Hand-over note after the visit. The customer is a specialist maker of small MIG welding cells who sells through dealers. They need a six-axis, hollow-wrist welding robot arm for their cells, 400 a year. It stands on the cell's floor plate; the control cabinet is separate.

What it must do:
- Carry 10 kg at the tool flange, torch included, with its centre of mass up to 60 mm ahead of the flange and 50 mm off its axis.
- Reach a nominal 1,440 mm from the slewing axis to the wrist's centre.
- Slew through at least 300° in all, at 230°/s or more, and re-orient the torch at 260°/s or more.
- Repeat within ±0.1 mm at the wire's tip.

What it must fit:
- Floor plate: four M16 anchors on a 280 mm square, and two 12 mm dowels 152 mm ahead of centre, 100 mm to either side.
- Three-phase 220 V drives.
- Wire spool: ISO 544, 300 mm, 15 kg, carried on the robot.
- Their torch cable, 22 mm thick, must run inside the arm from elbow to torch, because it snags in frames today. Their collision sensor has an 80 mm spigot with three radial M5 threads.

Dealers install and repair it, often one man with a single-hook crane:
- No more than 210 kg with torch and full spool.
- It may sit unplugged in a store for three months and must still know its position.
- If a main axis runs into its end of travel at full speed, the repair must be a cheap part and not a new arm.
- After a motor change the dealer must find the main axes' zeros again with hand tools.

The shops are full of spatter, fume and grinding dust.

Cost aim: €10,000 ex works for the arm with its motors, without cabinet or welding set.

## Design

**What the load asks of each axis**

I number the axes J1 (slew) to J6 (torch roll). The payload weighs 98 N. Its centre lies 160 mm ahead of J5 and 50 mm off the torch axis, a lever of 168 mm, so J5 and J4 each see 16.5 N m plus the wrist's own weight. J6 sees 98 × 0.05 = 4.9 N m.

At full stretch the payload is 614 + 671 + 168 = 1,453 mm from J2, which makes 142 N m. The links weigh far more on that joint. With them I estimate 520 N m at J2 and 184 N m at J3, to be confirmed by weighing the first arm.

**Reach and the raised forearm**

J2 stands 155 mm ahead of J1, the lower arm is 614 mm long, and the wrist's centre lies 640 mm ahead of J3 and 200 mm above it. The rise lets the torch cable run straight in from the elbow's rear, with J3's drive lying across underneath.

**A cable through the middle of J4**

The wrist motors could sit behind the elbow and drive through nested tubes. J4's reducer has a 49 mm bore, and the cables with a sleeve round them take 48 mm of it. That leaves 0.5 mm a side, so drive tubes would call for a larger reducer. So both 100 W wrist motors ride in the forearm, and only thin leads pass through J4 beside the torch cable.

J4 is a hollow strain-wave unit, ratio 50, driven by a 28:56 belt from a 400 W motor beside the barrel. An acetal sleeve keeps the cables off the fast shaft. Beyond it the cable runs between the fork's beams and through a 38 mm liner in the tool flange.

**Taking the torch roll round the corner**

J5 has a 32:40 belt and a strain-wave unit of ratio 80: 0.32 × 1.25 × 80 = 32 N m before losses, rated 24.

J6 must cross the J5 axis and leave the centre open. Two belt stages (20:60 and 16:44) lead to a mitre pair on that axis, then a 13:69 spur pair turns the hollow flange. The ratio is 43.8, giving 14 N m before losses, rated 11.

Gear play matters here, because the nozzle's end is 95 mm off the axis. An eccentric ring sets the spur pair and ground shims the mitres, to 0.02 mm each. That is 0.02/34.5 + 0.02/12.5/5.31 = 0.9 mrad, or about ±0.04 mm at the nozzle. Turning J5 also turns J6, so the controller must correct for it.

**Three large drives and one cost decision**

J1 could have a hollow reducer with an offset motor and the cables up the middle. That needs a bigger reducer and another gear stage. The cost aim decides for a solid catalogue cycloidal unit with its 2 kW motor on the axis.

The harness then has to go round it. Two 20 mm trunks make a rolling fold of 60 mm radius in the ring between pedestal (radius 76) and drum wall (radius 152).

J1's 412 N m reducer would be too weak for J2's 520, so J2 gets a 600 N m unit of ratio 121 and is rated 570. J3 has a 1 kW motor and ratio 81, rated 200. Every motor has a spring brake.

Six M14 screws hold the lower arm to J2. At the drive's 1,000 N m peak each must carry 1,000/0.048/6 = 3.5 kN by friction. Preloaded to about 88 kN, it holds some 13 kN.

**Iron below, aluminium above**

Base, turret and lower arm are ductile iron; elbow, forearm and wrist housings are A356. One more kilogram halfway along the forearm, some 520 mm from J3, costs 5.1 N m of a 16 N m margin, so an iron forearm is out.

At 400 a year, wooden patterns for sand casting pay back and die-casting tools don't. Sand casting asks for draft, 3 mm of stock on most milled seats, and walls of about 4.5 mm on the covers and mostly 6 to 8 mm elsewhere. Both reducer seats of the lower arm face the same way, so one set-up mills them parallel.

Small plates are laser cut, round pieces turned, gaskets die-cut. Forearm covers are milled from plate. Reducers, motors, belts, bearings, seals and connectors are bought.

**Stops that bend**

J1's stop is a 42CrMo4 lug on two M6 screws, necked to 12 × 20 mm. It yields fully at 1,200 mm³ × 1,000 MPa = 1,200 N m in the bar. Bending 35° into a flared slot takes 730 J, against an estimated 720 J at full speed. Under the drive's own peak torque it sees about 280 MPa and stays straight.

J2 and J3 stop on pressed-in 16 mm pins that bend at 614 N m. Motion alone brings an estimated 197 and 139 J. With the arm stretched level, gravity pushes on while a pin bends, and adds 520 × 0.454 × 24.5/112 = 52 J at J2 and 184 × 0.349 × 28.5/88 = 21 J at J3. In 26° and 20° the pins take 279 and 214 J, against 249 and 160. Pins of 14 mm would take only 187 and 144 J.

J2's pin must also stay straight when its own drive leans on it. At the 1,500 N m that the reducer bears, with gravity behind it, the pin would see 442 N m, and it yields from 362. So the drive is held to 1,000 N m, which makes (1,000 + 520)/0.112 × 0.0245 = 333 N m. The 362 and the 614 both need a yield of 900 MPa, high for 30 HRC, so the bar must be tested, and made harder if it falls short. Stretched and loaded, the arm then needs 0.3 s to reach full speed.

A bending pin strikes with 614/0.0245 = 25.1 kN at J2 and 614/0.0285 = 21.6 kN at J3. It sits 27 mm deep in its socket, which keeps the pressure on the iron to 25,100/16/(√(76² + 27²) − 76) = 337 MPa; 20 mm would make it 552. J2's stops on the turret take the blow 12.5 mm out from the upright, 314 N m, and see less than 150 MPa.

**What the dealer touches**

An M12 eye on the turret, good for 340 kg, lifts the arm without its spool, in a set pose. A 6 mm gauge pin through reamed holes finds the zero of J1, J2 and J3.

Two lithium cells hold the encoders' counts. They come out on a hatch in the rear connector plate, and diodes let one be changed while the other works.

The spool sits on a bracket behind the turret, on an acetal hub, because the wire is live. A phenolic adapter insulates the torch and takes the sensor's spigot. NBR gaskets close the covers, and lip seals close the tool flange's gear chamber.

**Building it**

Reducers go into the turret first, and the turret onto the base. Wrist and forearm are built on the bench, then the elbow round J4. The lower arm goes on J2 and the elbow on the lower arm. Most of the harness, grease and covers follow, then spool and torch.

The wrist motors' leads are plugged into their block outside the forearm before the block is screwed down. The motor plates and the seat of J6's intermediate pulley slide to tension the belts.

**Check against the brief**

- Payload: to be tested; the estimated loads stay within the rated torques. J2 uses 520 of 570 N m and J3 184 of 200. These are the thinnest margins, both under a tenth on estimates that weighing must confirm.
- Reach: met at 1,439.5 mm, nominally 1,440.
- Slewing: met, 340° at 259°/s for 300° at 230°/s, with the motor at 4,530 of its 5,000 rpm.
- Torch re-orientation: met; J4 and J5 reach 294°/s and J6 427°/s, for 260°/s.
- Repeatability: to be tested. J6's gears alone may use ±0.04 mm.
- Anchors, dowels, 220 V, spool and sensor: met, by 18 mm holes on a 280 mm square, 12 mm ones at 152 and ±100 mm, 220 V motors, a 50 mm hub for the S300 spool, and an 80 mm bore with three M5 screws.
- Inside cable: met for its path, which is open between the fork's beams. Its life in the tight bends at J5's ends of travel is to be tested.
- Mass: met by estimate, 184 of 210 kg with torch and full spool.
- Single-hook lifting: met, with the spool off and the arm in its lifting pose; some 168 kg hang on the 340 kg eye.
- Storage: met by calculation; 4.8 Ah at 0.3 mA lasts 16,000 hours, and three months are 2,200.
- Crash repair: to be tested for J1, whose lug has only a few percent of energy in hand; whether its reducer's bearings bear the blow of 1,200/0.038 = 31.6 kN must be worked out first. Not yet met for J2 and J3. Their pins have 30 and 54 J in hand, but whether the reducers' bearings bear blows of 25.1 and 21.6 kN must be worked out from their makers' ratings, and so must the hold of J3's stop collars in the elbow's aluminium. The model has nothing that would spare them, and the arm can't be released before both are known. All these energies take the drive as cut at the blow. If it pushes on at its peak, it adds 1,029 × 0.611 × 38/177 = 135 J at J1, 1,000 × 0.454 × 24.5/112 = 99 J at J2 and 600 × 0.349 × 28.5/88 = 68 J at J3, more than any of the stops has in hand, so how soon the drives are cut must be tested too, and a larger lug and pins drawn if that is too late.
- Zeros: met for J1 to J3. The pin's 0.03 mm of play can be 0.03/118 × 1,790 = 0.5 mm at the tip with the arm stretched, so fine programs need touching up. The wrist has only witness marks.
- Fume and dust: to be tested.
- Cost: not costed; it must be, against the €10,000, before release. The on-axis J1 drive, sand castings and catalogue drives serve it.

Two weak spots remain. J4 to J6 have no hard stops and rely on the controller; stops must be drawn, or the buyer asked whether that will do. A wire feeder can sit on the elbow's pads, but each kilogram costs J2 about 8.5 N m, so what it weighs over 5.8 kg would come off the payload, and 5.8 kg adds some 60 J to J1's crash, more than the lug has in hand. The buyer must be asked its weight, and the lug enlarged to suit.

design.py (build123d, millimetres) builds the pieces and their assembly, and ends with product, the parts list, where each made piece names the folder of its shop programs. Its other words: bodies: what moves as one, the first standing still; joins: how the copies of a body hold; joints: a tree, each at 0 in the pose drawn; couples: gears, screws, belts and cables; cables: drawn only; order: each copy with the way it comes from, and how far; show: about six seconds of the product at work; stands: false if it is held, hung or bolted down; mounted: what a wall, door or bench holds; yearly: how many are made in a year; spec: the ratings, loads, sizes and flows of such a product; drives: what moves each axis; tools: tool points with their payload. Part 1 of 5:

FILE: design.py
"""Six-axis hollow-wrist arc welding robot, 1440 mm reach, 10 kg payload."""

import math
from collections import namedtuple
from functools import cache

from build123d import *


# ---------------------------------------------------------------- axes and pose
SHOULDER_X, SHOULDER_Z = 155, 450
ARM_LENGTH, ELBOW_RISE, FOREARM_LENGTH, FLANGE_X = 614, 200, 640, 100
ARM_LEAN, WRIST_PITCH = 7.2, 7.5

FLOOR = Location()
ARM = Pos(SHOULDER_X, 0, SHOULDER_Z) * Rot(0, -ARM_LEAN, 0)
ELBOW = ARM * Pos(0, 0, ARM_LENGTH) * Rot(0, ARM_LEAN, 0)
FOREARM = ELBOW * Pos(FOREARM_LENGTH, 0, ELBOW_RISE)
WRIST = FOREARM * Rot(0, WRIST_PITCH, 0)

# ---------------------------------------------------------------- shop sizes
DRAFT, STOCK, LEAD_IN = 1.5, 3, 0.5
EDGE_BREAK, CAST_EDGE_BREAK = 0.3, 0.5  # milled edges that a hand meets are broken by so much, on plate and on castings
FIT, WIDE_FIT, TIGHT = 0.04, 0.1, 0.02  # play of a pilot, of one over 100 across, and the interference of a large bearing's ring
PITCH = {3: 0.5, 4: 0.7, 5: 0.8, 6: 1, 8: 1.25, 10: 1.5, 12: 1.75, 14: 2}
CORE = {3: 2.5, 4: 3.3, 5: 4.2, 6: 5, 8: 6.8, 10: 8.5, 12: 10.2}
CLEAR = {3: 3.4, 4: 4.5, 5: 5.5, 6: 6.6, 8: 9, 10: 11, 14: 15.5}
HEAD = {3: 5.5, 4: 7, 5: 8.5, 6: 10, 8: 13, 10: 16, 14: 21}
SOCKET = {3: 2.5, 4: 3, 5: 4, 6: 5, 8: 6, 10: 8, 14: 12}
DRILL_POINT, CUT_ABOVE = 140, 0.5
MARK_D, MARK_DEPTH, DOWEL_PIN = 3, 2, (4, 12)  # the witness marks of the wrist's axes; the tool's dowel
# Mastering: at the zero of each of the first three axes a 6 g6 gauge pin passes a reamed hole in one link and enters one in the next.
ZERO_D, ZERO_DEPTH, ZERO_EAR = 6, 12, 8

# ---------------------------------------------------------------- bought drives
Motor = namedtuple("Motor", "frame body cap_d cap spigot spigot_h shaft shaft_l key pcd screw screws flange socket")
MOTOR_130 = Motor(130, 160, 78, 42, 110, 6, 22, 57, 6, 145, 8, 4, 12, 10)
MOTOR_80 = Motor(80, 140, 64, 30, 70, 3, 19, 35, 6, 90, 5, 4, 8, 42)
MOTOR_60 = Motor(60, 120, 52, 22, 50, 3, 14, 30, 5, 70, 4, 4, 6, 0)
MOTOR_40 = Motor(40, 88, 36, 20, 30, 2.5, 8, 25, 3, 46, 4, 2, 5, 0)
POWER_PLUG, ENCODER_PLUG = (30, 35, 23), (20, 25, 17)  # diameter, length, thread of the M23 and M17 circular connectors

# Cycloidal reducers, measured from the carrier's face toward the motor.
Cycloid = namedtuple("Cycloid", "outer pilot carrier length nose flange pcd screw out_screw out_r out_step hub gear reach seal motor")
RV40 = Cycloid(190, 160, 135, 76, 31, 24, 175, 8, 14, 48, 28, 40, 18, 57, (40, 55, 8), MOTOR_130)
RV60 = Cycloid(183, 160, 135, 69.5, 31, 24, 172, 6, 14, 48, 28, 40, 18, 57, (40, 55, 8), MOTOR_130)
RV25 = Cycloid(133, 113, 94, 62, 24.5, 20, 123, 5, 10, 35, 30, 30, 14, 42, (30, 42, 7), MOTOR_80)
CARRIER_PILOT, GREASE_GAP, INPUT_NOSE, INPUT_SCREW = 4, 3, 12, 6
J1_RATIO, J2_RATIO, J3_RATIO, J4_RATIO, J5_RATIO = 105, 121, 81, 50, 80

# Strain-wave unit, size 32, whose cam is bored out to a 5 mm wall inside its 59 x 80 flexible bearing, and the size 17 unit with an input shaft.
W32_OUTER, W32_RING, W32_PILOT, W32_CASE, W32_LENGTH, W32_BORE = 142, 24, 100, 110, 54, 49
W32_OUT_PCD, W32_CASE_PCD, W32_IN_D, W32_IN_PCD, W32_IN_FACE, W32_IN_PILOT = 132, 100, 89, 81, 64, 62
W17_OUTPUT, W17_CASE, W17_FLANGE, W17_SEAT, W17_THICK, W17_COVER = 38, 56, 79, 27, 6, 36
W17_OUT_PCD, W17_CASE_PCD, W17_SHAFT, W17_KEY, W17_SHOULDER, W17_LENGTH = 27, 71, 10, 3, 36.5, 47.5

# Bearings and seals: bore, outside, width.
BEARING_698, DOUBLE_ROW, BEARING_6814, CROSSED_ROLLER = (8, 19, 6), (8, 22, 11), (70, 90, 10), (70, 86, 8)
FLANGE_SEAL, TUBE_SEAL = (65, 75, 4), (50, 58, 4)
SEAL_OVER, BUSH_OVER = 0.2, 1.6  # how much the rubber skin of a seal's steel case, and a grommet, are larger than their holes
GASKET_SHEET, GASKET_T = 1.2, 1  # as cut and as squeezed

# ---------------------------------------------------------------- base
FOOT, FOOT_TOP, FOOT_UNDER, PAD = 330, 24, 5, 125
PAD_TOP, DATUM_TOP = FOOT_TOP + 1.5, FOOT_TOP + 0.5
ANCHOR_SQUARE, ANCHOR_D, DOWEL_D, DOWEL_AT = 280, 18, 12, (152, 100)
# Four M10 threads for DIN 580 eyes, which sweep 22.5 and stand 25 from the drum: they lash the robot down, and steady it on the hoist
LASHING_PITCH = (220, 302)
DRUM_R, DRUM_TOP, BASE_WALL, BASE_FLOOR = 160, 162.5, 8, 14
BOX_REAR, BOX_FRONT, BOX_TOP, NECK_TOP = -283, -215, 153, 143
RIB_X, RIB_Y, RIB_R = -182, 113, 6  # where the box meets the neck
PEDESTAL_R, PEDESTAL_UNDER, J1_FACE, J1_BOLT_TURN, DRAIN_X, DRAIN_Z = 76, 34, 56, 90, -10, 46
DRAIN_OUTLET, NECK_INNER, NECK_OUTER, HOSE_D, FITTING_L, FITTING_STUD = (-140, 70), 100, 115, 8, 16, 7  # a hose takes the first axis's old grease to the far wall
PANEL_X, PANEL_W, PANEL_H, PANEL_T, PANEL_Z = -245, 296, 120, 5, 80
PANEL_SEAT = PANEL_X + GASKET_T
# Heavy-duty connectors, sizes 24B and 10B: place, cut-out, screw holes, and groups of contacts (y, columns, rows, pitch, diameter)
Socket = namedtuple("Socket", "at cutout holes contacts")
POWER_SOCKET = Socket((-55, 103), (112, 36), (130, 32), ((-22, 3, 3, 10, 4), (27, 6, 4, 6, 1.6)))
SIGNAL_SOCKET = Socket((80, 103), (65, 36), (83, 32), ((0, 7, 6, 5, 1.6),))
SOCKET_DEPTH, EARTH_AT, BASE_EARTH_AT = 20, (24, 84), (-122, 22)
CELL_D, CELL_L, CELL_AT, CLAMP_W, CLAMP_SHEET, CLAMP_FOOT, PAD_T = 14.5, 50, (-58, 52), 96, 0.8, 12, 3
HATCH_SIZE, HATCH_WINDOW, HATCH_HOLES = (146, 58), (120, 44), (134, 40)  # the cells come out on a hatch in the connector plate
BOARD_AT, BOARD_SIZE, BOARD_HOLES, BOARD_T, STANDOFF = (65, 58), (68, 44), (59, 35), 1.6, 10
BOARD_CELL_PLUGS, BOARD_OUTLET = ((-22, -10), (-22, 8)), (22, 0)  # from the board's middle
TRUNK_D, TRUNK_RADII, TRUNK_LEVEL = 20, (134, 110), 15  # the power and the signal trunk run at these radii, so far from floor and turret
TRUNK_CLAMP_TURN, TRUNK_HANGER_TURNS, TRUNK_FOLD, TRUNK_RISE = 260, (275, 305), 400, 238
TRUNK_CLAMP_R, TRUNK_CLAMP_FOOT, TRUNK_CLAMP_PITCH = sum(TRUNK_RADII) / 2, 4, 24
DRUM_FELT = (304, 316, 3)  # bore, outside and thickness of the strip between drum and turret
DATUM_X, STOP_HALF, STOP_TOP, BUFFER_AT, BUFFER = 172, 11, 170, (-177, 154), (16, 6)
J1_ZERO = (-163, 0)

# ---------------------------------------------------------------- turret
DISC_R, DISC_UNDER, DISC_TOP, RIM_TOP = 172.5, 165, 185, 207
J1_SEAT = J1_FACE + RV40.nose + RV40.flange
J1_MOTOR = J1_SEAT + RV40.reach
J2_FACE = -104
J2_SEAT = J2_FACE + RV60.nose + RV60.flange
J2_MOTOR = J2_SEAT + RV60.reach
UPRIGHT_R, UPRIGHT_FAR, WELL_HALF, RING_TOP, SEAL_LAND = 95, 30, 70, 196, 320
TRAY_NEAR, TRAY_INNER, TRAY_UNDER, TRAY_TOP, TURRET_WALL = -166, -80, 184, 266, 8
TRUNK_LOW, TRUNK_HIGH = BASE_FLOOR + TRUNK_LEVEL, DISC_UNDER - TRUNK_LEVEL
TRUNK_BEND = (TRUNK_HIGH - TRUNK_LOW) / 2
TRUNK_SLOT_TURN, TRUNK_SLOT, TRUNK_SLOT_R, TRUNK_SLANT, TRUNK_SEAL_T = 245, 52, 14, 66, 12
CONDUIT_HOLE, HOLE_D = (-146, 236), 30
# The first axis's stop lug is a bar of 42CrMo4 at 34 HRC, screwed into a slot that flares below its root. It stays elastic under the drive's
# peak torque; a crash bends it at 1200 N m, so that the flare's 35 degrees take the 720 J of full speed, load and reach. It is then replaced.
LUG_W, LUG_INNER, LUG_SEAT, LUG_OUTER, LUG_END, LUG_FOOT, LUG_TOP = 20, 165, 173, 185, 146, 163, 236
LUG_ROOT, LUG_FLARE, LUG_SPOTS, LUG_SCREW_FACE = 192, 35, ((0, 208), (0, 226)), 179
J2_ZERO_R, J2_ZERO_TURN = 118, 131
# The robot is hoisted by a DIN 580 M12 eye (340 kg) on top of the upright. Without its spool, with the arm 20 degrees forward and the third axis
# 60 down, its centre of gravity is 135 below that seat, and the sling rises clear of every piece
EYE_AT, EYE_SEAT, EYE_COLLAR = (SHOULDER_X, -10), SHOULDER_Z + UPRIGHT_R - 3, 30
BLOCK_AT, BLOCK_SIZE, TURRET_EARTH_AT = (-84, 236), (96, 28, 80), (-24, 207)  # connector block and earth screw in the tray
GUARD_T, GUARD_R, GUARD_FROM, GUARD_TO, GUARD_FOAM_T, TRAY_BAR = 1.5, 1.5, -173, -19, 2, (14, 17)
SPOOL_X, SPOOL_Z, BRACKET_Y, BRACKET_T = -220, 340, 116, 6
BRACKET_TOP, BRACKET_R, OUTLET_X, OUTLET_W, OUTLET_Y = 528, 8, -318, 98, 184
SPOOL_COVER_D, SPOOL_COVER_DEPTH, SPOOL_COVER_T = 328, 64, 3
SPOOL_D, SPOOL_W, SPOOL_BORE, SPINDLE_D = 300, 103, 50.5, 50  # wire spool S300 to ISO 544, with the smallest bore that this allows
SPINDLE_PCD, SPINDLE_FLANGE, SPINDLE_FLANGE_T, FELT_T, FELT_SET = 68, 84, 11, 3, 0.3
SPINDLE_CORE, HUB_WALL, WIRE_GUIDE_AT, WIRE_GUIDE_D, WIRE_GUIDE_L = 40, 3, (-330, 188), 16, 20

# ---------------------------------------------------------------- lower arm
ARM_OUTER, ARM_INNER, ARM_PARTING, ARM_WALL = -148, -72, -112, 7
SHOULDER_R, SHOULDER_FACE, ELBOW_R, ELBOW_FACE = 88, -138, 67, -130
J3_FACE = -90.5
J3_SEAT = J3_FACE + RV25.nose + RV25.flange
J3_MOTOR = J3_SEAT + RV25.reach
CAP_D, CAP_T, CAP_PILOT, BOLT_CAP_T, J2_BOLT_FACE, J3_BOLT_FACE = 130, 2.5, 126, 4, -120, -113
CAP_SKIRT, CAP_RING, CAP_GROOVE, CAP_VENT_D, CAP_VENT_Y, J3_DRAIN_Y, J3_DRAIN_R = 6, (123, 2), 2.65, 4, -124, -100, 10
ARM_CORE_TOP = 570  # the cavity ends 44 below the third axis
J2_BOLT_TURN, PAD_X, PAD_PITCH, PAD_LEVELS, PAD_FACE = 35, -49, 55, (221, 351), -153
HOLDERS, HOLDER_H, HOLDER_TILT = (((-24, 128), 285), ((-31, 500), 85)), 49, 30  # each conduit holder's place, and the way in which the conduit leaves the arm
ARM_EARTH_AT, J3_ZERO_R, J3_ZERO_TURN = (-49, 124), 100, 246
# The second and third axes stop on pressed-in pins of 42CrMo4 at 30 HRC in buffer sleeves. A crash bends a pin in its relief at 614 N m:
# 26 degrees take the second axis's 249 J, 20 the third's 160 J, gravity's push included. It is then replaced
STOP_PIN_D, STOP_PIN_END, STOP_ROOT, STOP_SOCKET, STOP_RELIEF, STOP_BOSS_R, STOP_SLEEVE = 16, -51, -84, 28, 30, 19, (15, 26, 17)

# ---------------------------------------------------------------- elbow, from the third axis
HUB_R, STRUT_NEAR, STRUT_FAR = 75, -30, 40
BARREL_R, BARREL_REAR, BARREL_FRONT, BARREL_WALL = 76.5, 89, 268, 6.5
J4_FACE = BARREL_FRONT + 1
J4_SEAT = J4_FACE - W32_LENGTH
BULKHEAD_REAR, BULKHEAD_STOCK, PRESSURE_RING_T = J4_SEAT - 10, 2, 5
PLATE_REAR, PLATE_SEAT, PLATE_D, PLATE_PILOT, PLATE_PCD = 112, 118, 126, 108, 117
J4_SHOULDER, J4_RETAINER_D, J4_RETAINER_PCD = 85, 106, 99
J4_MOTOR_Y, J4_MOTOR_X, J4_PLATE_T, CASE_FRONT = 113, 115, 4, 123
ROOM_RIM, ROOM_WALL, BULGE_TOP, COVER_WALL, COVER_LUG, BULGE_LUG = -84, 9, -150, 4.5, 11, 31
BULGE_FRONT, BULGE_UNDER, BULGE_UPPER, SPOUT_AT, SPOUT_Y, SPOUT_ANGLE = 250, 108, 271, (102, 109), -113, 45
REAR_BACK, REAR_RING_D, REAR_RING = 62, 66, 59
COUPLING_D, COUPLING_FLANGE, COUPLING_SEAT, COUPLING_NUT = 40, 48, 2, REAR_BACK + 4
ELBOW_BLOCK_AT, ELBOW_BLOCK_SIZE, ELBOW_BLOCK_Y = (216, 196), (28, 76, 50), -80
GROMMET_AT, GROMMET_HOLE, GROMMET_Y, ROOM_FLOOR, ELBOW_EARTH_AT = (170, 154), 24, 72, -40, (160, 128)
BARREL_LEADS = ((8, 165, 151), (6, 170, 160), (8, 175, 151))  # each lead's diameter and its place in the grommet
SLEEVE_OUTER, SLEEVE_BORE, SLEEVE_FLANGE, SLEEVE_REAR, J4_SHAFT_BORE = W32_BORE - 1, 44, 70, 87, 56
POST_L, POST_STUD, PULLEY_GUARD_R, PULLEY_GUARD_T, TORCH_CABLE_D, BUSH_L = 22, 14, 50, 2, 22, 12
# Each wrist lead's diameter, its height over the fourth axis in the clamp, and its place in the sleeve
LEAD_Y, LEAD_CLAMP_R, WRIST_LEADS = -60, 67, ((8, 6.5, (-12, 11.5)), (8, -6.5, (-12, -11.5)), (3, 0, (-16, 0)))
NOTCH_Y, NOTCH_HALF, NOTCH_EAR, NOTCH_STEP = -50, 14, 5, 3

# ---------------------------------------------------------------- forearm, from the fifth axis
ROOT_X = J4_FACE - FOREARM_LENGTH
TIP_R, FORK_INNER, WEB_FACE, RIM_Y, RIM_W = 57, 56, 62, 84, 6
COVER_T, COVER_SKIN, COVER_LAND, COVER_EDGE, BRIDGE_FRONT = 8, 3, 3.5, 2, -191
COVER_Y = RIM_Y + GASKET_T
J5_MOTOR_AT, J6_MOTOR_AT, IDLER_AT = (-258.5, 46), (-310, 46), (-213, 41)
WRIST_PLATE_T, SLIDE, IDLER_PCD, SEAT_D, SEAT_FLANGE, SEAT_T = 4, 2, 38, 24, 50, 3
CIRCLIP_D, CIRCLIP_T, CIRCLIP_W, CIRCLIP_LUG, CIRCLIP_EYE, CIRCLIP_SLOT, CIRCLIP_ROOM = 20, 1, 2.2, 3.8, 2, 1.1, 3  # retaining ring DIN 472 19x1 and its groove
J5_FACE, J5_BOLT_FACE, SUPPORT_Y = -36, -28, 58
SUPPORT_FLOAT = 0.5  # the support bearing's outer ring slides in its bore, so that the reducer alone locates the wrist
FOREARM_BLOCK_AT, FOREARM_BLOCK_SIZE, FOREARM_GROMMET_AT, FOREARM_EARTH_AT = (-330, 48), (54, 26, 27), (-332, 2), (-300, 2)
FOREARM_BLOCK_WINDOW, FOREARM_GROMMET_SEAT = (30, 22), -59
FOREARM_LEADS = ((8, -336.5, 6), (8, -327.5, -2), (3, -340.5, -2), (3, -323.5, 6))  # each lead's diameter and its place in the grommet

# Toothed pulleys: teeth, pitch, width of the teeth
Pulley = namedtuple("Pulley", "teeth pitch width")
J4_DRIVER, J4_DRIVEN = Pulley(28, 5, 12), Pulley(56, 5, 12)
J5_DRIVER, J5_DRIVEN = Pulley(32, 3, 8), Pulley(40, 3, 8)
J6_DRIVER, IDLER_LARGE = Pulley(20, 3, 8), Pulley(60, 3, 7.5)
IDLER_SMALL, J6_DRIVEN = Pulley(16, 5, 11.5), Pulley(44, 5, 10)
Groove = namedtuple("Groove", "depth root_r tip_r pitch_line")  # the belt's pitch line lies so far over the tips
GROOVE, GROOVE_FLANK = {3: Groove(1.28, 0.91, 0.3, 0.38), 5: Groove(2.16, 1.56, 0.5, 0.57)}, 7  # HTD 3M and 5M; each flank opens by this angle
PULLEY_RIM, PULLEY_FLANGE, PULLEY_HUB = 2, 1, 7

# ---------------------------------------------------------------- wrist, from the fifth axis
WRIST_HALF, HEAD_REAR, HEAD_FRONT, CAP_FRONT, CAP_LAND, LOBE_TOP, CHANNEL_HALF = 54, 55, 88, 99, 4.5, 64, 22
# The sixth axis's gears are hardened and lapped in pairs. An eccentric ring round the flange's bearing sets the spur pair, and ground shims the
# mitres, to 0.02 of play each: 2 + 1 arc minutes at the flange, or 0.04 each way at the wire's tip
PINION_TEETH, GEAR_TEETH, MODULE, PINION_SHIFT, BACKLASH = 13, 69, 1, 0.3, 0.01
ROLLER_X, ECCENTRIC_D, ECCENTRIC_LIP, ECCENTRIC_THROW = 83, 93, 2, 0.15
CAP_GASKET_SHEET, CAP_GASKET_T = 1, 0.85  # the cap lands on the bearing's outer ring, and its gasket takes up the ring's tolerance
CAP_REAR = HEAD_FRONT + CAP_GASKET_T
PINION_Y = MODULE * (PINION_TEETH + GEAR_TEETH) / 2
GEAR_REAR, GEAR_W, GEAR_PCD, CLAMP_T = 71, 10, 56, 2
MITRE_TEETH, MITRE_MODULE, MITRE_FRONT, MITRE_BACK, MITRE_HUB, PIN_AT, PIN_D = 20, 1.25, 10, 23, 18, 19.5, 3
CHAMBER_D, CHAMBER_FLOOR, ACCESS_D, CARTRIDGE_PCD, J5_BOLT_ROOM = 50, 26.5, 47, 60, 36
PINION_BEARINGS, IDLER_BEARINGS, SHIM_T, DISTANCE_L, COLLAR_D, SQUARE = (27, 61), (40, 57), 1, 4, 10.5, 6
PINION_SHOULDER, RETAINER_T, RETAINER_SPOTS = 16, 2, ((35, 12.5), (35, -12.5))
LINER_BORE, LINER_NOSE, LINER_STEP = 38, 43, 60
TOOL_BORE, TOOL_PCD, TOOL_DOWEL_TURN = 45, 55, 90  # tool flange: 45 H7 pilot, six M4 and a 4 H7 dowel hole at the top

# ---------------------------------------------------------------- torch
ADAPTER_D, ADAPTER_REAR, ADAPTER_FRONT, SENSOR_SPIGOT = 104, 106, 127, 80
SPIGOT_REAR, ADAPTER_SCREW_FACE, SENSOR_PIN_R, SENSOR_PIN_TURN = 115, 110.2, 45.5, 132
SENSOR_SCREW_X, SENSOR_SCREW_R, SENSOR_SCREW_TURNS = 120.5, 46.5, (72, 192, 312)
NECK_D, NECK_START, NECK_CORNER, NECK_BEND, NECK_RADIUS = 17, 284, 336, 31, 80
NECK_END, NOZZLE_START, NOZZLE_END = 87, 110, 184  # along the bent end, from its corner


# ================================================================ outlines and places
# A "way" is an axis with its sign. Across X a point is (y, z), across Y (x, z), across Z (x, y).
def point(way, level, u=0, v=0):
    return Vector({"X": (level, u, v), "Y": (u, level, v), "Z": (u, v, level)}[way[-1]])


def sign(way):
    return -1 if way[0] == "-" else 1


def polar(r, angle, about=(0, 0)):
    return about[0] + r * math.cos(math.radians(angle)), about[1] + r * math.sin(math.radians(angle))


def ring(pcd, count, first=0, about=(0, 0)):
    return [polar(pcd / 2, first + 360 * k / count, about) for k in range(count)]


def grid(du, dv, about=(0, 0)):
    return [(about[0] + a * du / 2, about[1] + b * dv / 2) for a, b in ((1, 1), (-1, 1), (-1, -1), (1, -1))]


def facing(way, level, at=(0, 0), turn=0):
    """The plane at that level whose z looks along the way."""
    return Plane(point(way, level, *at), x_dir=point(way, 0, *polar(1, turn)), z_dir=point(way, sign(way)))


def bends(*corners):
    """The circles that round the inner corners (u, v, radius) of a path."""
    circles = []
    for a, b, c in zip(corners, corners[1:], corners[2:]):
        back, on = (Vector(*a[:2]) - Vector(*b[:2])).normalized(), (Vector(*c[:2]) - Vector(*b[:2])).normalized()
        centre = Vector(*b[:2]) + (back + on).normalized() * b[2] / math.sin(math.radians(back.get_angle(on) / 2))
        circles.append((centre.X, centre.Y, math.copysign(b[2], on.cross(back).Z)))
    return circles


def rounded(*corners):
    """An outline is a list of circles (u, v, r) that a band runs round anticlockwise; r < 0 is a hollow curve."""
    return bends(corners[-1], *corners, corners[0])


def oblong(u0, u1, v0, v1, r):
    return rounded((u0, v0, r), (u1, v0, r), (u1, v1, r), (u0, v1, r))


def centred(at, du, dv, r):
    return oblong(at[0] - du / 2, at[0] + du / 2, at[1] - dv / 2, at[1] + dv / 2, r)


def inset(circles, by):
    return [(u, v, r - by) for u, v, r in circles]


def arcs(circles):
    """For each circle of an outline: where the band meets it, the middle of its arc, and where it leaves."""
    headings = []
    for (u, v, r), (u2, v2, r2) in zip(circles, circles[1:] + circles[:1]):
        spread = (r2 - r) / math.hypot(u2 - u, v2 - v)
        headings.append(math.degrees(math.atan2(v2 - v, u2 - u) - math.asin(spread if abs(spread) < 1 - 1e-9 else round(spread))))
    out = []
    for (u, v, r), come, go in zip(circles, headings[-1:] + headings[:-1], headings):
        sweep = (go - come) % 360 if r > 0 else -((come - go) % 360)
        out.append([polar(r, come - 90 + sweep * f, (u, v)) for f in (0, 0.5, 1)])
    return out


def outline(way, level, circles):
    """The face inside an outline."""
    with BuildSketch(Plane(point(way, level), x_dir=point(way, 0, 1, 0), z_dir=point(way, 0, 1, 0).cross(point(way, 0, 0, 1)))) as sketch:
        if len(circles) == 1:
            with Locations(circles[0][:2]):
                Circle(circles[0][2])
        else:
            turns = arcs(circles)
            with BuildLine():
                for arc, after in zip(turns, turns[1:] + turns[:1]):
                    ThreePointArc(*arc)
                    if math.dist(arc[2], after[0]) > 1e-5:
                        Line(arc[2], after[0])
            make_face()
    return sketch.sketch.face()


def edges_at(shape, way, level):
    along = point(way, 1)
    return [e for e in shape.edges() if all(abs((e @ t).dot(along) - level) < 1e-3 for t in (0, 0.3, 0.5, 1))]


def slab(way, circles, start, end, parting=None, edge=(0, 0), draft=DRAFT):
    """An outline drawn from start to end. With a parting it has draft from there; edge: the radius at each end."""
    with BuildPart() as body:
        if parting is None:
            extrude(outline(way, start, circles), end - start, dir=point(way, 1))
        else:
            widest = sorted((start, parting, end))[1]
            lean = math.tan(math.radians(draft))
            loft([outline(way, level, inset(circles, abs(level - widest) * lean)) for level in sorted({start, widest, end})], ruled=True)
        for level, radius in zip((start, end), edge):
            if radius:
                fillet(edges_at(body, way, level), radius)
    return body.part


def blend(shape, radius):
    """Adds a shape to the casting that is being built, with a fillet where they meet."""
    add(shape)
    fillet(edges(Select.NEW), radius)


def turned(profile, plane=Plane.XY):
    """A profile of (diameter, level) points, revolved about the plane's z."""
    with BuildPart() as body:
        with BuildSketch(Plane(plane.origin, x_dir=plane.x_dir, z_dir=-plane.y_dir)):
            with BuildLine():
                Polyline([(d / 2, z) for d, z in profile], close=True)
            make_face()
        revolve(axis=Axis(plane.origin, plane.z_dir))
    return body.part


def stepped(*steps):
    """The points of a stepped contour: each step is (diameter, from, to)."""
    return [p for d, a, b in steps for p in ((d, a), (d, b))]


def lathe_profile(outside, inside=(), edge=0.3):
    """A closed profile from two rising lists of steps, with its outer corners broken."""
    points = stepped(*outside) + (stepped(*inside)[::-1] or [(0, outside[-1][2]), (0, outside[0][1])])
    out = []
    for a, b, c in zip(points[-1:] + points[:-1], points, points[1:] + points[:1]):
        back, on = Vector((a[0] - b[0]) / 2, a[1] - b[1]), Vector((c[0] - b[0]) / 2, c[1] - b[1])
        if b[0] and on.cross(back).Z > 1e-9 and min(back.length, on.length) > 2.2 * edge > 0:
            out += [(b[0] + 2 * edge * w.X, b[1] + edge * w.Y) for w in (back.normalized(), on.normalized())]
        else:
            out.append(b)
    return out


# ================================================================ machined features
# Each is cut from the side that its way points to, from its level down to its depth.
Drill = namedtuple("Drill", "way level spots d depth above", defaults=(STOCK,))
Tap = namedtuple("Tap", "way level spots d depth through", defaults=(False,))
Ream = namedtuple("Ream", "way level spots d depth through", defaults=(True,))
Bore = namedtuple("Bore", "way level spots d depth fit", defaults=(False,))
Pocket = namedtuple("Pocket", "way level outline depth")
Facing = namedtuple("Facing", "way level outline stock", defaults=(STOCK,))


def drilled_depth(cut):
    """How deep the full diameter of the drill goes before a tap or a reamer."""
    if isinstance(cut, Tap):
        return cut.depth + (0.5 if cut.through else 3 * PITCH[cut.d])
    return cut.depth + (0.5 if cut.through else 1)


def before_reamer(d):
    return round(d - (0.2 if d <= 13 else 0.5), 1)


def point_length(d):
    return d / 2 / math.tan(math.radians(DRILL_POINT / 2))


def hole_profile(cut):
    if isinstance(cut, Bore):
        mouth = [(cut.d + 2 * (LEAD_IN + CUT_ABOVE), CUT_ABOVE), (cut.d, -LEAD_IN)] if cut.fit else [(cut.d, CUT_ABOVE)]
        return [(0, CUT_ABOVE), *mouth, (cut.d, -cut.depth), (0, -cut.depth)]
    if isinstance(cut, Drill):
        return [(0, cut.above), (cut.d, cut.above), (cut.d, -cut.depth), (0, -cut.depth - point_length(cut.d))]
    d, deep = CORE[cut.d] if isinstance(cut, Tap) else before_reamer(cut.d), drilled_depth(cut)
    return [(0, CUT_ABOVE), (cut.d, CUT_ABOVE), (cut.d, -cut.depth), (d, -cut.depth), (d, -deep), (0, -deep - point_length(d))]


def machine(cuts):
    """Takes the listed features out of the piece that is being built."""
    seats, holes = [], []
    for cut in cuts:
        if isinstance(cut, Facing):
            seats.append(slab(cut.way, cut.outline, cut.level, cut.level + sign(cut.way) * (cut.stock + 0.5)))
        elif isinstance(cut, Pocket):
            seats.append(slab(cut.way, cut.outline, cut.level + sign(cut.way) * CUT_ABOVE, cut.level - sign(cut.way) * cut.depth))
        else:
            hole = turned(hole_profile(cut))
            (seats if isinstance(cut, Bore) else holes).extend(facing(cut.way, cut.level, at) * hole for at in cut.spots)
    for tools in (seats, holes):
        if tools:
            add(tools, mode=Mode.SUBTRACT)


def mark(way, level, at):
    return Drill(way, level, [at], MARK_D, MARK_DEPTH)


def case_spots(unit, about=(0, 0)):
    return ring(unit.pcd, 16, 11.25, about)


def carrier_spots(unit, turn=0, about=(0, 0)):
    return [polar(unit.out_r, turn + side + k * unit.out_step, about) for side in (0, 180) for k in (-1, 0, 1)]


def motor_spots(motor, about=(0, 0)):
    return ring(motor.pcd, motor.screws, 45, about)


def grease_inlet(motor, about=(0, 0)):
    """Under the motor. The outlet is on the carrier's side, so that new grease passes through the whole reducer"""
    return [polar(motor.frame / 2 + 9, 270, about)]


def zero_ear(r, turn, hub_r, about=(0, 0)):
    """The ear that carries a mastering hole out from a hub"""
    return [(*polar(hub_r - 4, turn, about), ZERO_EAR + 3), (*polar(r, turn, about), ZERO_EAR)]


def reducer_seat(unit, seat, about, hub_far, hub_r):
    """Both sides of the hub between a cycloidal reducer on its near face and the motor on its far side."""
    motor, here = unit.motor, [about]
    room = unit.length - unit.nose - unit.flange + GREASE_GAP
    seal_face = seat + room + 2 + unit.seal[2]
    face = seat + unit.reach
    return [
        Bore("-Y", seat - STOCK, here, 2 * hub_r + 4, STOCK),
        Bore("-Y", seat, here, unit.pilot, room, True),
        Tap("-Y", seat, case_spots(unit, about), unit.screw, 2 * unit.screw + 2),
        Bore("+Y", hub_far, here, motor.pcd + 25, hub_far - face),
        Bore("+Y", face, here, motor.spigot, motor.spigot_h + 1, True),
        Bore("+Y", face - motor.spigot_h - 1, here, motor.spigot - 4, face - motor.spigot_h - 1 - seal_face),
        Bore("+Y", seal_face, here, unit.seal[1], unit.seal[2], True),
        Bore("+Y", seal_face - unit.seal[2], here, unit.hub + 5, 2.5),
        Tap("+Y", face, motor_spots(motor, about), motor.screw, 2 * motor.screw),
        Tap("+Y", face, grease_inlet(motor, about), 6, 10),
        Drill("+Y", face, grease_inlet(motor, about), CORE[6], unit.reach - room + 1),
    ]


def hub_room(unit, seat, about, hub_far):
    """What the core leaves free in that hub."""
    motor = unit.motor
    room = unit.length - unit.nose - unit.flange + GREASE_GAP
    seal_face = room + 2 + unit.seal[2]
    steps = stepped((unit.pilot - 2 * STOCK, -30, room - STOCK), (unit.hub - 6, room - STOCK, seal_face + STOCK),
                    (motor.spigot - 2 * STOCK - 4, seal_face + STOCK, unit.reach + STOCK), (motor.pcd + 25 - 2 * STOCK, unit.reach + STOCK, hub_far - seat + 25))
    return turned([(0, -30), *steps, (0, steps[-1][1])], facing("+Y", seat, about))


# ================================================================ base
HALF = FOOT / 2
PANEL_SPOTS = [(y, PANEL_Z + z) for y in (-138, 22, 138) for z in (-53, 53)]


def trunk_clamp_spots(*turns):
    return [at for turn in turns for at in ring(TRUNK_CLAMP_PITCH, 2, turn + 90, polar(TRUNK_CLAMP_R, turn))]


BASE_CUTS = [
    Facing("-Z", 0, centred((0, 0), FOOT + 4, FOOT + 4, 2)),
    Bore("-Z", PEDESTAL_UNDER - STOCK, [(0, 0)], 122, STOCK),
    Drill("-Z", PEDESTAL_UNDER, carrier_spots(RV40, J1_BOLT_TURN), CLEAR[14], J1_FACE - PEDESTAL_UNDER + 1),
    Drill("-Z", 0, grid(ANCHOR_SQUARE, ANCHOR_SQUARE), ANCHOR_D, FOOT_TOP + STOCK),
    Ream("-Z", 0, [DOWEL_AT, (DOWEL_AT[0], -DOWEL_AT[1])], DOWEL_D, FOOT_TOP + 2),
    Tap("-Z", 0, grid(*LASHING_PITCH), 10, FOOT_TOP + 2, True),
    Pocket("-Z", 0, oblong(DATUM_X, DATUM_X + 18, -68, 68, 8), FOOT_TOP + 1),  # the edge that the robot is set against
    Facing("+Z", DRUM_TOP, [(0, 0, DRUM_R + 11)], STOP_TOP - DRUM_TOP),
    Facing("+Z", J1_FACE + CARRIER_PILOT, [(0, 0, PEDESTAL_R + 3)]),
    Bore("+Z", J1_FACE + CARRIER_PILOT, [(0, 0)], RV40.carrier, CARRIER_PILOT, True),
    Drill("+Z", J1_FACE, [(DRAIN_X, 0)], CORE[8], J1_FACE - DRAIN_Z + 2),
    Ream("+Z", DRUM_TOP, [J1_ZERO], ZERO_D, ZERO_DEPTH, False),
    Bore("+Z", FOOT_TOP + 2, grid(ANCHOR_SQUARE, ANCHOR_SQUARE), 32, 2),
    Bore("+Z", FOOT_TOP + 2, grid(*LASHING_PITCH), 26, 2),
    Pocket("-X", PANEL_SEAT - 2.5, centred((0, PANEL_Z), PANEL_W + 4, PANEL_H + 6, 7), 2.5),
    Tap("-X", PANEL_SEAT, PANEL_SPOTS, 5, 12.5, True),
]
BASE_DRAINS = Drill("-Z", FOOT_UNDER, ring(236, 4)[:3], 7, BASE_FLOOR - FOOT_UNDER + 1)
BASE_JIG = [
    Tap("-Z", FOOT_UNDER, [*trunk_clamp_spots(TRUNK_CLAMP_TURN), BASE_EARTH_AT], 5, BASE_FLOOR - FOOT_UNDER, True),
    Tap("+Y", STOP_HALF, [BUFFER_AT], 5, 2 * STOP_HALF, True),
    Tap("-X", -PEDESTAL_R - 0.5, [(0, DRAIN_Z)], 8, 12),
    Drill("-X", -PEDESTAL_R - 0.5, [(0, DRAIN_Z)], CORE[8], PEDESTAL_R + 0.5 + DRAIN_X),
    Tap("+Y", NECK_OUTER + 1, [DRAIN_OUTLET], 8, NECK_OUTER - NECK_INNER + 1.5, True),
]


@cache
def base_skin():
    box = rounded((BOX_REAR, -HALF, 8), (BOX_FRONT, -HALF, 8), (-180, -110, 8), (-90, -124, 8), (-90, 124, 8), (-180, 110, 8), (BOX_FRONT, HALF, 8), (BOX_REAR, HALF, 8))
    with BuildPart() as base:
        add(slab("Z", box, FOOT_UNDER, BOX_TOP, FOOT_UNDER, (0, 4), 1))
        add(turned([(0, NECK_TOP), (380, NECK_TOP), (388, BOX_TOP + 1), (0, BOX_TOP + 1)]), mode=Mode.SUBTRACT)
        blend(slab("Z", [(0, 0, DRUM_R + 1.5)], FOOT_UNDER, STOP_TOP, FOOT_UNDER, draft=1), 6)
        blend(slab("Z", oblong(-230, HALF - 2, 2 - HALF, HALF - 2, 14), FOOT_UNDER, FOOT_TOP, FOOT_UNDER, (0, 2)), 3)
        add(slab("Z", oblong(150, DATUM_X + 2.5, -55, 55, 5), FOOT_UNDER, DATUM_TOP, FOOT_UNDER, (0, 2)))
        for at in grid(FOOT - PAD, FOOT - PAD):
            add(slab("Z", centred(at, PAD, PAD, 12), -STOCK, PAD_TOP, FOOT_UNDER, (0, 2)))
        add([slab("Z", [(RIB_X, side * y, RIB_R) for y in (NECK_INNER, RIB_Y)], FOOT_TOP - 4, NECK_TOP, FOOT_UNDER, (0, 2), 1) for side in (-1, 1)])
        blend(slab("Z", oblong(-199, -150, -STOP_HALF - 0.3, STOP_HALF + 0.3, 2), NECK_TOP - 2, DRUM_TOP, FOOT_UNDER, draft=1), 3)
        add(slab("Z", oblong(-198.6, -176, -STOP_HALF + 0.3, STOP_HALF - 0.3, 2), DRUM_TOP - 1, STOP_TOP, FOOT_UNDER, draft=1))
    return base.part


@cache
def base_core():
    """The ring in which the harness rolls, the neck and the connector box"""
    inner, top, roof = 2 * (DRUM_R - BASE_WALL), J1_FACE + CARRIER_PILOT + STOCK, NECK_TOP - BASE_WALL
    box = rounded((PANEL_X + 10, -155, 4), (-221, -155, 4), (-185, -101, 8), (-100, -101, 8), (-100, 101, 8), (-185, 101, 8), (-221, 155, 4), (PANEL_X + 10, 155, 4))
    with BuildPart() as core:
        add(slab("Z", box, BASE_FLOOR, roof, BASE_FLOOR, (3, 3), 1))
        add(turned([(0, top), (2 * PEDESTAL_R, top), (2 * PEDESTAL_R + 2, BASE_FLOOR + 5), (2 * PEDESTAL_R + 12, BASE_FLOOR), (inner - 7, BASE_FLOOR),
                    (inner + 3, BASE_FLOOR + 5), (inner - 3, DRUM_TOP + 25), (0, DRUM_TOP + 25)]))
        add(slab("X", centred((0, PANEL_Z), 260, 90, 8), PANEL_X - 4, PANEL_X + 14))
        add(slab("X", oblong(-154, 154, BASE_FLOOR, BOX_TOP - BASE_WALL, 6), BOX_REAR - 30, PANEL_SEAT - 2.5))
    return core.part


def pedestal_room():
    """Under the first reducer, for its screws"""
    return slab("Z", [(0, 0, 65.5)], -25, PEDESTAL_UNDER - STOCK, -25, (0, 3))


def make_base():
    with BuildPart() as base:
        add(base_skin())
        add([base_core(), pedestal_room()], mode=Mode.SUBTRACT)
        machine([BASE_DRAINS, *BASE_CUTS, *BASE_JIG])
    return base.part


# ================================================================ turret
J2_AT = (SHOULDER_X, SHOULDER_Z)
# Sections of the shoulder: y, its front, its crest (x, z), the height of its rear edge, the radius of its front.
SHOULDER = [(-130, 92, (14, 290), 274, 30), (-123, 109, (26, 301), 276, 36), (-108, 128, (44, 317), 278, 44), (-84, 146, (62, 335), 279, 52),
            (-48, 162, (76, 351), 280, 58), (0, 169, (80, 357), 280, 60), (48, 162, (76, 340), 270, 56), (84, 145, (62, 296), 252, 40),
            (104, 128, (44, 264), 238, 26), (BRACKET_Y - 1, 106, (28, 240), 226, 16)]
SHOULDER_REAR, WELL_FRONT = -15, 68
UPRIGHT = [(*J2_AT, UPRIGHT_R - 0.5), *bends((61, 436), (WELL_FRONT + 1, 396, 100), (WELL_FRONT + 1, 170, 6), (162, 170, 6), (245, 420))]
UPRIGHT_ROOM = rounded((60, 330, 8), (60, RING_TOP, 6), (157, RING_TOP, 8), (162, 248, 20), (181, 270, 20), (205, 345, 8), (124, 348, 30))
TRAY_SIDE = rounded((-204, TRAY_UNDER, 4), (43, TRAY_UNDER, 4), (28, 254, 12), (0, 294, 4), (SHOULDER_REAR - 1, 294, 3), (-17, TRAY_TOP, 4), (-226, TRAY_TOP, 4))
GUARD_SPOTS = [(-141, 193), (-55, 193), (31, 193), (-5, 277), (-70, 259), (-160, 254)]
BRACKET_SPOTS = [(-72, 250), (-72, 212), (-108, 204)]
BLOCK_SPOTS = [(BLOCK_AT[0] + du, BLOCK_AT[1]) for du in (-42, 42)]
BOSS_AT, BOSS_TOP, GREASE_INLET = (-154, 105), 278, (-74, 0)
TRUNK_OPENING = [(*at, TRUNK_SLOT_R) for at in ring((TRUNK_SLOT - 2 * TRUNK_SLOT_R) * math.sqrt(2), 4, TRUNK_SLOT_TURN + 45, polar(TRUNK_CLAMP_R, TRUNK_SLOT_TURN))]
LUG_CHEEK = [(*polar(40, LUG_FLARE - 90, (LUG_W / 2 + WIDE_FIT, LUG_ROOT)), 4.5), (LUG_W / 2 + WIDE_FIT, LUG_ROOT, 20), (LUG_W / 2 + WIDE_FIT, LUG_TOP + 5, 4.5)]
TURRET_CUTS = [
    Bore("-Z", DISC_UNDER - STOCK, [(0, 0)], SEAL_LAND + 6, STOCK),
    Bore("-Z", DISC_UNDER, [(0, 0)], RV40.outer, J1_MOTOR - DISC_UNDER, True),
    Tap("-Z", J1_MOTOR, case_spots(RV40), 8, 21),
    Tap("-Z", DISC_UNDER, trunk_clamp_spots(*TRUNK_HANGER_TURNS), 5, 12),
    Ream("-Z", DISC_UNDER, [J1_ZERO], ZERO_D, DISC_TOP - DISC_UNDER + 1),
    *reducer_seat(RV60, J2_SEAT, J2_AT, UPRIGHT_FAR, UPRIGHT_R),
    Ream("-Y", J2_SEAT + 3, [polar(J2_ZERO_R, J2_ZERO_TURN, J2_AT)], ZERO_D, -J2_SEAT - 2),
    Facing("-Y", TRAY_NEAR, oblong(-190, 50, TRAY_UNDER - 0.5, 300, 4), 7),
    Tap("-Y", TRAY_NEAR, GUARD_SPOTS, 5, 11),
    Tap("-Y", TRAY_INNER, BLOCK_SPOTS, 4, -TRAY_INNER - WELL_HALF, True),
    Tap("-Y", TRAY_INNER, [TURRET_EARTH_AT], 5, -TRAY_INNER - WELL_HALF, True),
    Facing("+Y", BRACKET_Y, oblong(-176, 7, 188, 274, 7)),
    Tap("+Y", BRACKET_Y, BRACKET_SPOTS, 8, 16),
    Pocket("+Y", UPRIGHT_FAR, oblong(SHOULDER_X - EYE_COLLAR, SHOULDER_X + EYE_COLLAR, EYE_SEAT, EYE_SEAT + 15, 7), UPRIGHT_FAR - EYE_AT[1] + EYE_COLLAR / 2 + 1),
    Pocket("+X", LUG_OUTER + 1, rounded(*LUG_CHEEK, *[(-y, z, r) for y, z, r in LUG_CHEEK[::-1]]), LUG_OUTER + 1 - LUG_SEAT),
    Tap("+X", LUG_SEAT, LUG_SPOTS, 6, 16, True),
]
TURRET_JIG = [
    Tap("+Z", BOSS_TOP, [BOSS_AT], 6, 14),  # for a clip on the welding set's hose
    Tap("+Z", EYE_SEAT, [EYE_AT], 12, 24),
]


def shoulder(wall):
    """The shoulder round the first motor; with a wall, the room inside it."""
    wires = []
    for y, front, crest, rear, radius in (SHOULDER[2:-1] if wall else SHOULDER):
        corners = rounded((SHOULDER_REAR, 170 - wall, 4 + wall), (front, 170 - wall, 4 + wall), (front, min(250, crest[1] - 32), radius), (*crest, radius / 2 + 4), (SHOULDER_REAR, rear, 4 + wall))
        wires.append(outline("Y", y, inset(corners, wall)).outer_wire())
    return Solid.make_loft(wires)


@cache
def turret_skin():
    with BuildPart() as tray:
        add(slab("Y", TRAY_SIDE, TRAY_NEAR - STOCK, -WELL_HALF + 4))
        loft([outline("Z", z, rounded((x, TRAY_NEAR - STOCK - 1, 1), (60, TRAY_NEAR - STOCK - 1, 1), (60, -WELL_HALF, 1), (x - 47, -WELL_HALF, 3), (x - 47, -84, 8)))
              for z, x in ((TRAY_UNDER - 1, -150), (245, -170), (300, -180))], ruled=True, mode=Mode.INTERSECT)
    with BuildPart() as turret:
        add(turned([(0, DISC_UNDER - STOCK), (204, DISC_UNDER - STOCK), (208, DISC_UNDER - 2), (SEAL_LAND, DISC_UNDER - 2), (SEAL_LAND + 4, DISC_UNDER + 0.5),
                    (2 * DISC_R, DISC_UNDER + 0.5), (2 * DISC_R, RIM_TOP - 5), (2 * DISC_R - 6, RIM_TOP - 2), (0, RIM_TOP + 10)]))
        add(slab("Y", oblong(-200, 41, DISC_TOP, 230, 3), -200, 200), mode=Mode.SUBTRACT)
        add(turned([(0, DISC_TOP - 1), (216, DISC_TOP - 1), (204, RING_TOP), (0, RING_TOP)]))
        add(shoulder(0))
        add(slab("Y", UPRIGHT, J2_SEAT + 2, UPRIGHT_FAR, 0, (3, 3), 1))
        add(slab("Y", [(*J2_AT, UPRIGHT_R + 0.5)], J2_SEAT - STOCK, UPRIGHT_FAR - 2, 0, draft=1))
        add(slab("Y", rounded((150, 172, 2), (185, 172, 2), (185, 236, 2), (180, 246, 2), (150, 246, 2)), -26, 26, 0, draft=1))
        add(slab("Y", zero_ear(J2_ZERO_R, J2_ZERO_TURN, UPRIGHT_R, J2_AT), J2_SEAT + 3, 0, 0, draft=1))
        add(slab("Y", rounded((70, 338, 2), (95, 338, 2), (95, 366, 2), (76, 386, 2), (70, 386, 2)), -68, -40, 0, draft=1))  # the second axis's stops
        blend(slab("Y", rounded((175, 350, 2), (192, 329, 2), (215, 356, 2), (206, 366, 2)), -68, -40, 0, draft=1), 1.5)
        add(slab("Y", oblong(70, 131, 202, 222, 5), -146, -90, 0, (3, 0)))
        add(tray.part)
        add(slab("Y", rounded((-112, 176, 4), (0, 176, 4), (0, 224, 4), (-20, 224, 12), (-54, 268, 12), (-168, 268, 8), (-168, 240, 8)), BRACKET_Y - 22, BRACKET_Y + STOCK, 0))
        blend(slab("Z", [(*BOSS_AT, 10)], 260, BOSS_TOP), 3)
    return turret.part

@cache
def turret_core():
    """The motor's well, the hollow shoulder and upright, and the harness tray"""
    half, cut = MOTOR_130.frame / 2 + 1.5, 55
    opening = rounded(*[(a * u, b * v, 4) for a, b in ((1, 1), (-1, 1), (-1, -1), (1, -1)) for u, v in (((half, cut), (cut, half)) if a * b > 0 else ((cut, half), (half, cut)))])
    with BuildPart() as tray:
        loft([outline("Z", z, rounded((x + 12, TRAY_NEAR - 30, 4), (front, TRAY_NEAR - 30, 4), (front, TRAY_INNER, 4), (x - 35, TRAY_INNER, 4), (x + 12, TRAY_NEAR + 4, 8)))
              for z, x, front in ((TRAY_UNDER + 8, -153, 33), (254, -172, 19))], ruled=True)
        add(slab("Z", rounded((-160, TRAY_NEAR - 30, 4), (-24, TRAY_NEAR - 30, 4), (-24, TRAY_INNER, 4), (-207, TRAY_INNER, 4), (-160, TRAY_NEAR + 4, 8)), 250, 300))
        add([slab("Y", [(*at, 8)], TRAY_NEAR - STOCK, TRAY_NEAR + 18) for at in GUARD_SPOTS if at[1] < TRAY_TOP - 8], mode=Mode.SUBTRACT)
        add(slab("Y", oblong(-185, 0, TRAY_TOP - TRAY_BAR[0], TRAY_TOP, 1), TRAY_NEAR - STOCK, TRAY_NEAR + TRAY_BAR[1]), mode=Mode.SUBTRACT)
    with BuildPart() as core:
        add(shoulder(TURRET_WALL))
        add(slab("Z", oblong(-30, 200, -200, 200, 2), 150, RING_TOP), mode=Mode.SUBTRACT)
        add(slab("Z", oblong(-30, 44, -200, -WELL_HALF, 2), 150, 400), mode=Mode.SUBTRACT)
        add(slab("Z", oblong(-30, 200, J2_SEAT + 2, UPRIGHT_FAR, 2), 150, 400), mode=Mode.SUBTRACT)
        add(slab("Y", UPRIGHT_ROOM, J2_SEAT + 2 + TURRET_WALL + 2, UPRIGHT_FAR - TURRET_WALL - 2))
        add(slab("Z", oblong(-40, WELL_FRONT, -WELL_HALF, WELL_HALF, 10), RING_TOP, 372))
        add(slab("Z", opening, DISC_UNDER - 30, RING_TOP + 1))
        add(slab("Z", [(*GREASE_INLET, 8), (0, 0, 8)], DISC_UNDER - 30, RING_TOP + 1))
        add(tray.part)
        add(slab("Z", TRUNK_OPENING, DISC_UNDER - 30, TRAY_UNDER + 10))
        add(slab("X", [(*CONDUIT_HOLE, HOLE_D / 2)], 10, 42))
        add(slab("Y", centred(BLOCK_AT, 56, 24, 6), TRAY_INNER - 2, -WELL_HALF + 2))
    return core.part


def make_turret():
    with BuildPart() as turret:
        add(turret_skin())
        add([turret_core(), hub_room(RV60, J2_SEAT, J2_AT, UPRIGHT_FAR)], mode=Mode.SUBTRACT)
        machine(TURRET_CUTS + TURRET_JIG)
    return turret.part


LUG_CUTS = [
    Pocket("-X", LUG_INNER, oblong(-LUG_W, LUG_W, LUG_FOOT, LUG_TOP + 8, 7), LUG_SEAT - LUG_INNER),
    Bore("+X", LUG_OUTER, LUG_SPOTS, HEAD[6] + 1, LUG_OUTER - LUG_SCREW_FACE),
    Drill("+X", LUG_SCREW_FACE, LUG_SPOTS, CLEAR[6], LUG_SCREW_FACE - LUG_SEAT + 0.5),
]


def lug_blank():
    with BuildPart() as bar:
        with Locations((LUG_INNER, 0, LUG_END)):
            Box(LUG_OUTER - LUG_INNER, LUG_W, LUG_TOP - LUG_END, align=(Align.MIN, Align.CENTER, Align.MIN))
    return bar.part


def make_stop_lug():
    with BuildPart() as lug:
        add(lug_blank())
        machine(LUG_CUTS)
    return lug.part


def on_drum(radius, turn, z, climb):
    """A point of a trunk that runs round the first axis, and its heading."""
    level, rise = polar(1, climb)
    return Vector(*polar(radius, turn), z), Vector(*polar(level, turn + 90), rise)


def in_riser(radius, slant):
    """The same where it bends up through the turret's disc."""
    ahead, z = polar(TRUNK_BEND, 270 - slant, (TRUNK_BEND, TRUNK_HIGH + TRUNK_BEND))
    return on_drum(radius, TRUNK_RISE + math.degrees(ahead / radius), z, 180 - slant)


# ================================================================ lower arm, from the second axis
J3_AT = (0, ARM_LENGTH)
ARM_OUTLINE = [(0, 0, SHOULDER_R), *bends((75, 46), (6, 162, 150), (6, 425, 330), (64, 594)), (*J3_AT, ELBOW_R),
               *bends((-67, 614), (-69, 556, 250), (-104, 420, 400), (-104, 65, 200), (-86, -18))]
ARM_CROWN = rounded((SHOULDER_FACE, -120, 10), (0, -120, 10), (0, 720, 10), (ELBOW_FACE, 720, 10), (ELBOW_FACE, 565, 300), (ARM_OUTER, 420, 600), (ARM_OUTER, 125, 200), (SHOULDER_FACE, 45, 200))
LOWER_WINDOW = rounded((-68, 22, 5), (44, 52, 5), (4, 158, 34), (-92, 130, 34))
UPPER_WINDOW = rounded((-59, 483, 20), (-12, 471, 20), (27, 560, 14), (-48, 580, 14))
PAD_SPOTS = [(PAD_X + side * PAD_PITCH / 2, z) for z in PAD_LEVELS for side in (-1, 1)]
STOP_PINS = [polar(112, 118), polar(88, 260, J3_AT), polar(88, 233, J3_AT)]  # the second axis's, and the third's for down and up
ARM_ZEROS = [polar(J2_ZERO_R, J2_ZERO_TURN), polar(J3_ZERO_R, J3_ZERO_TURN, J3_AT)]


def kidney(side):
    """The pocket round three of the third axis's screws."""
    ends = [(*polar(RV25.out_r, side + turn, J3_AT), 9) for turn in (-RV25.out_step - 3, RV25.out_step + 3)]
    return [ends[0], (*J3_AT, RV25.out_r + 9), ends[1], (*J3_AT, 9 - RV25.out_r)]


ARM_CUTS = [
    Bore("+Y", J2_FACE + CARRIER_PILOT + STOCK, [(0, 0)], 2 * SHOULDER_R + 16, STOCK),
    Bore("+Y", J2_FACE + CARRIER_PILOT, [(0, 0)], RV60.carrier, CARRIER_PILOT, True),
    Bore("+Y", J3_FACE + CARRIER_PILOT + STOCK, [J3_AT], 2 * HUB_R - 2, STOCK),
    Bore("+Y", J3_FACE + CARRIER_PILOT, [J3_AT], RV25.carrier, CARRIER_PILOT, True),
    Pocket("+Y", J2_FACE + CARRIER_PILOT, oblong(-28, 28, -SHOULDER_R - 16, 2 - SHOULDER_R, 7), J2_FACE + CARRIER_PILOT - ARM_PARTING + 1),  # where the gate is cut off
    Drill("+Y", J2_FACE, carrier_spots(RV60, J2_BOLT_TURN), CLEAR[14], J2_FACE - J2_BOLT_FACE + STOCK),
    Drill("+Y", J3_FACE, carrier_spots(RV25, 0, J3_AT), CLEAR[10], J3_FACE - J3_BOLT_FACE + 1),
    Drill("+Y", J3_FACE, [(0, ARM_LENGTH + J3_DRAIN_R)], CORE[8], J3_FACE - J3_DRAIN_Y + 2),
    Bore("+Y", ARM_INNER, STOP_PINS, STOP_RELIEF, ARM_INNER - STOP_ROOT),
    Ream("+Y", STOP_ROOT, STOP_PINS, STOP_PIN_D, STOP_SOCKET),
    Ream("+Y", ARM_INNER, ARM_ZEROS, ZERO_D, ZERO_DEPTH, False),
    Bore("-Y", SHOULDER_FACE - 2, [(0, 0)], CAP_D + 1, CAP_T + 2),
    Bore("-Y", SHOULDER_FACE + CAP_T, [(0, 0)], CAP_PILOT, J2_BOLT_FACE - SHOULDER_FACE - CAP_T, True),
    Tap("-Y", J2_BOLT_FACE, [(0, 0)], 6, 10),  # the second axis's grease outlet, under the cap
    Drill("-Y", J2_BOLT_FACE, [(0, 0)], CORE[6], J2_FACE - J2_BOLT_FACE + 1),
    *[Pocket("-Y", ELBOW_FACE - 1, kidney(side), J3_BOLT_FACE - ELBOW_FACE + 1) for side in (0, 180)],
    *[Facing("-Y", PAD_FACE, centred((PAD_X, z), 80, 24, 2), 2) for z in PAD_LEVELS],
    Tap("-Y", PAD_FACE, PAD_SPOTS, 6, ARM_OUTER + ARM_WALL - PAD_FACE, True),
]
HOLDER_SPOTS = [at for at, _ in HOLDERS]
ARM_CLAMPING = Drill("+Y", ARM_INNER, HOLDER_SPOTS, CORE[8], ARM_WALL + 1)  # these hold the casting on the table before they are tapped
ARM_JIG = [
    Tap("+Y", ARM_INNER, HOLDER_SPOTS, 8, ARM_WALL, True), Tap("+Y", ARM_INNER, [ARM_EARTH_AT], 5, ARM_WALL, True),
    Tap("+Z", ARM_LENGTH + ELBOW_R, [(0, J3_DRAIN_Y)], 8, 12),  # the third axis's grease outlet
    Drill("+Z", ARM_LENGTH + ELBOW_R, [(0, J3_DRAIN_Y)], CORE[8], ELBOW_R - J3_DRAIN_R),
    Drill("-Z", -SHOULDER_R, [(0, CAP_VENT_Y)], CAP_VENT_D, SHOULDER_R - CAP_PILOT / 2 + 1),  # vents and drains the room under the cap
]


def hub_cone(at, *profile):
    return turned([(0, profile[0][1]), *profile, (0, profile[-1][1])], facing("+Y", 0, at))


@cache
def arm_skin():
    middle = sum(PAD_LEVELS) / 2
    with BuildPart() as arm:
        add(slab("Y", ARM_OUTLINE, ARM_OUTER - 2, ARM_INNER, ARM_PARTING, (0, 10)))
        add(slab("X", ARM_CROWN, -150, 150), mode=Mode.INTERSECT)
        crown = [f for f in arm.faces() if f.normal_at().Y < -0.9]
        fillet([e for e in arm.edges() if sum(e in f.edges() for f in crown) == 1], 11)
        add(hub_cone((0, 0), (198, J2_FACE + CARRIER_PILOT + STOCK), (222, ARM_INNER + 1)), mode=Mode.SUBTRACT)
        add(hub_cone(J3_AT, (152, J3_FACE + CARRIER_PILOT + STOCK), (164, ARM_INNER + 1)), mode=Mode.SUBTRACT)
        for z in PAD_LEVELS:
            blend(slab("Y", [(PAD_X - PAD_PITCH / 2, z, 11), (PAD_X + PAD_PITCH / 2, z, 11)], PAD_FACE - 2, ARM_OUTER + 3, 0, draft=8), 2)
        with BuildPart(mode=Mode.PRIVATE) as hood:
            loft([outline("Y", ARM_OUTER + 6, centred((PAD_X, middle), 104, 112, 16)), outline("Y", ARM_OUTER - 18, centred((PAD_X, middle), 70, 60, 12))], ruled=True)
            fillet(edges_at(hood, "Y", ARM_OUTER - 18), 6)
        blend(hood.part, 6)
    return arm.part
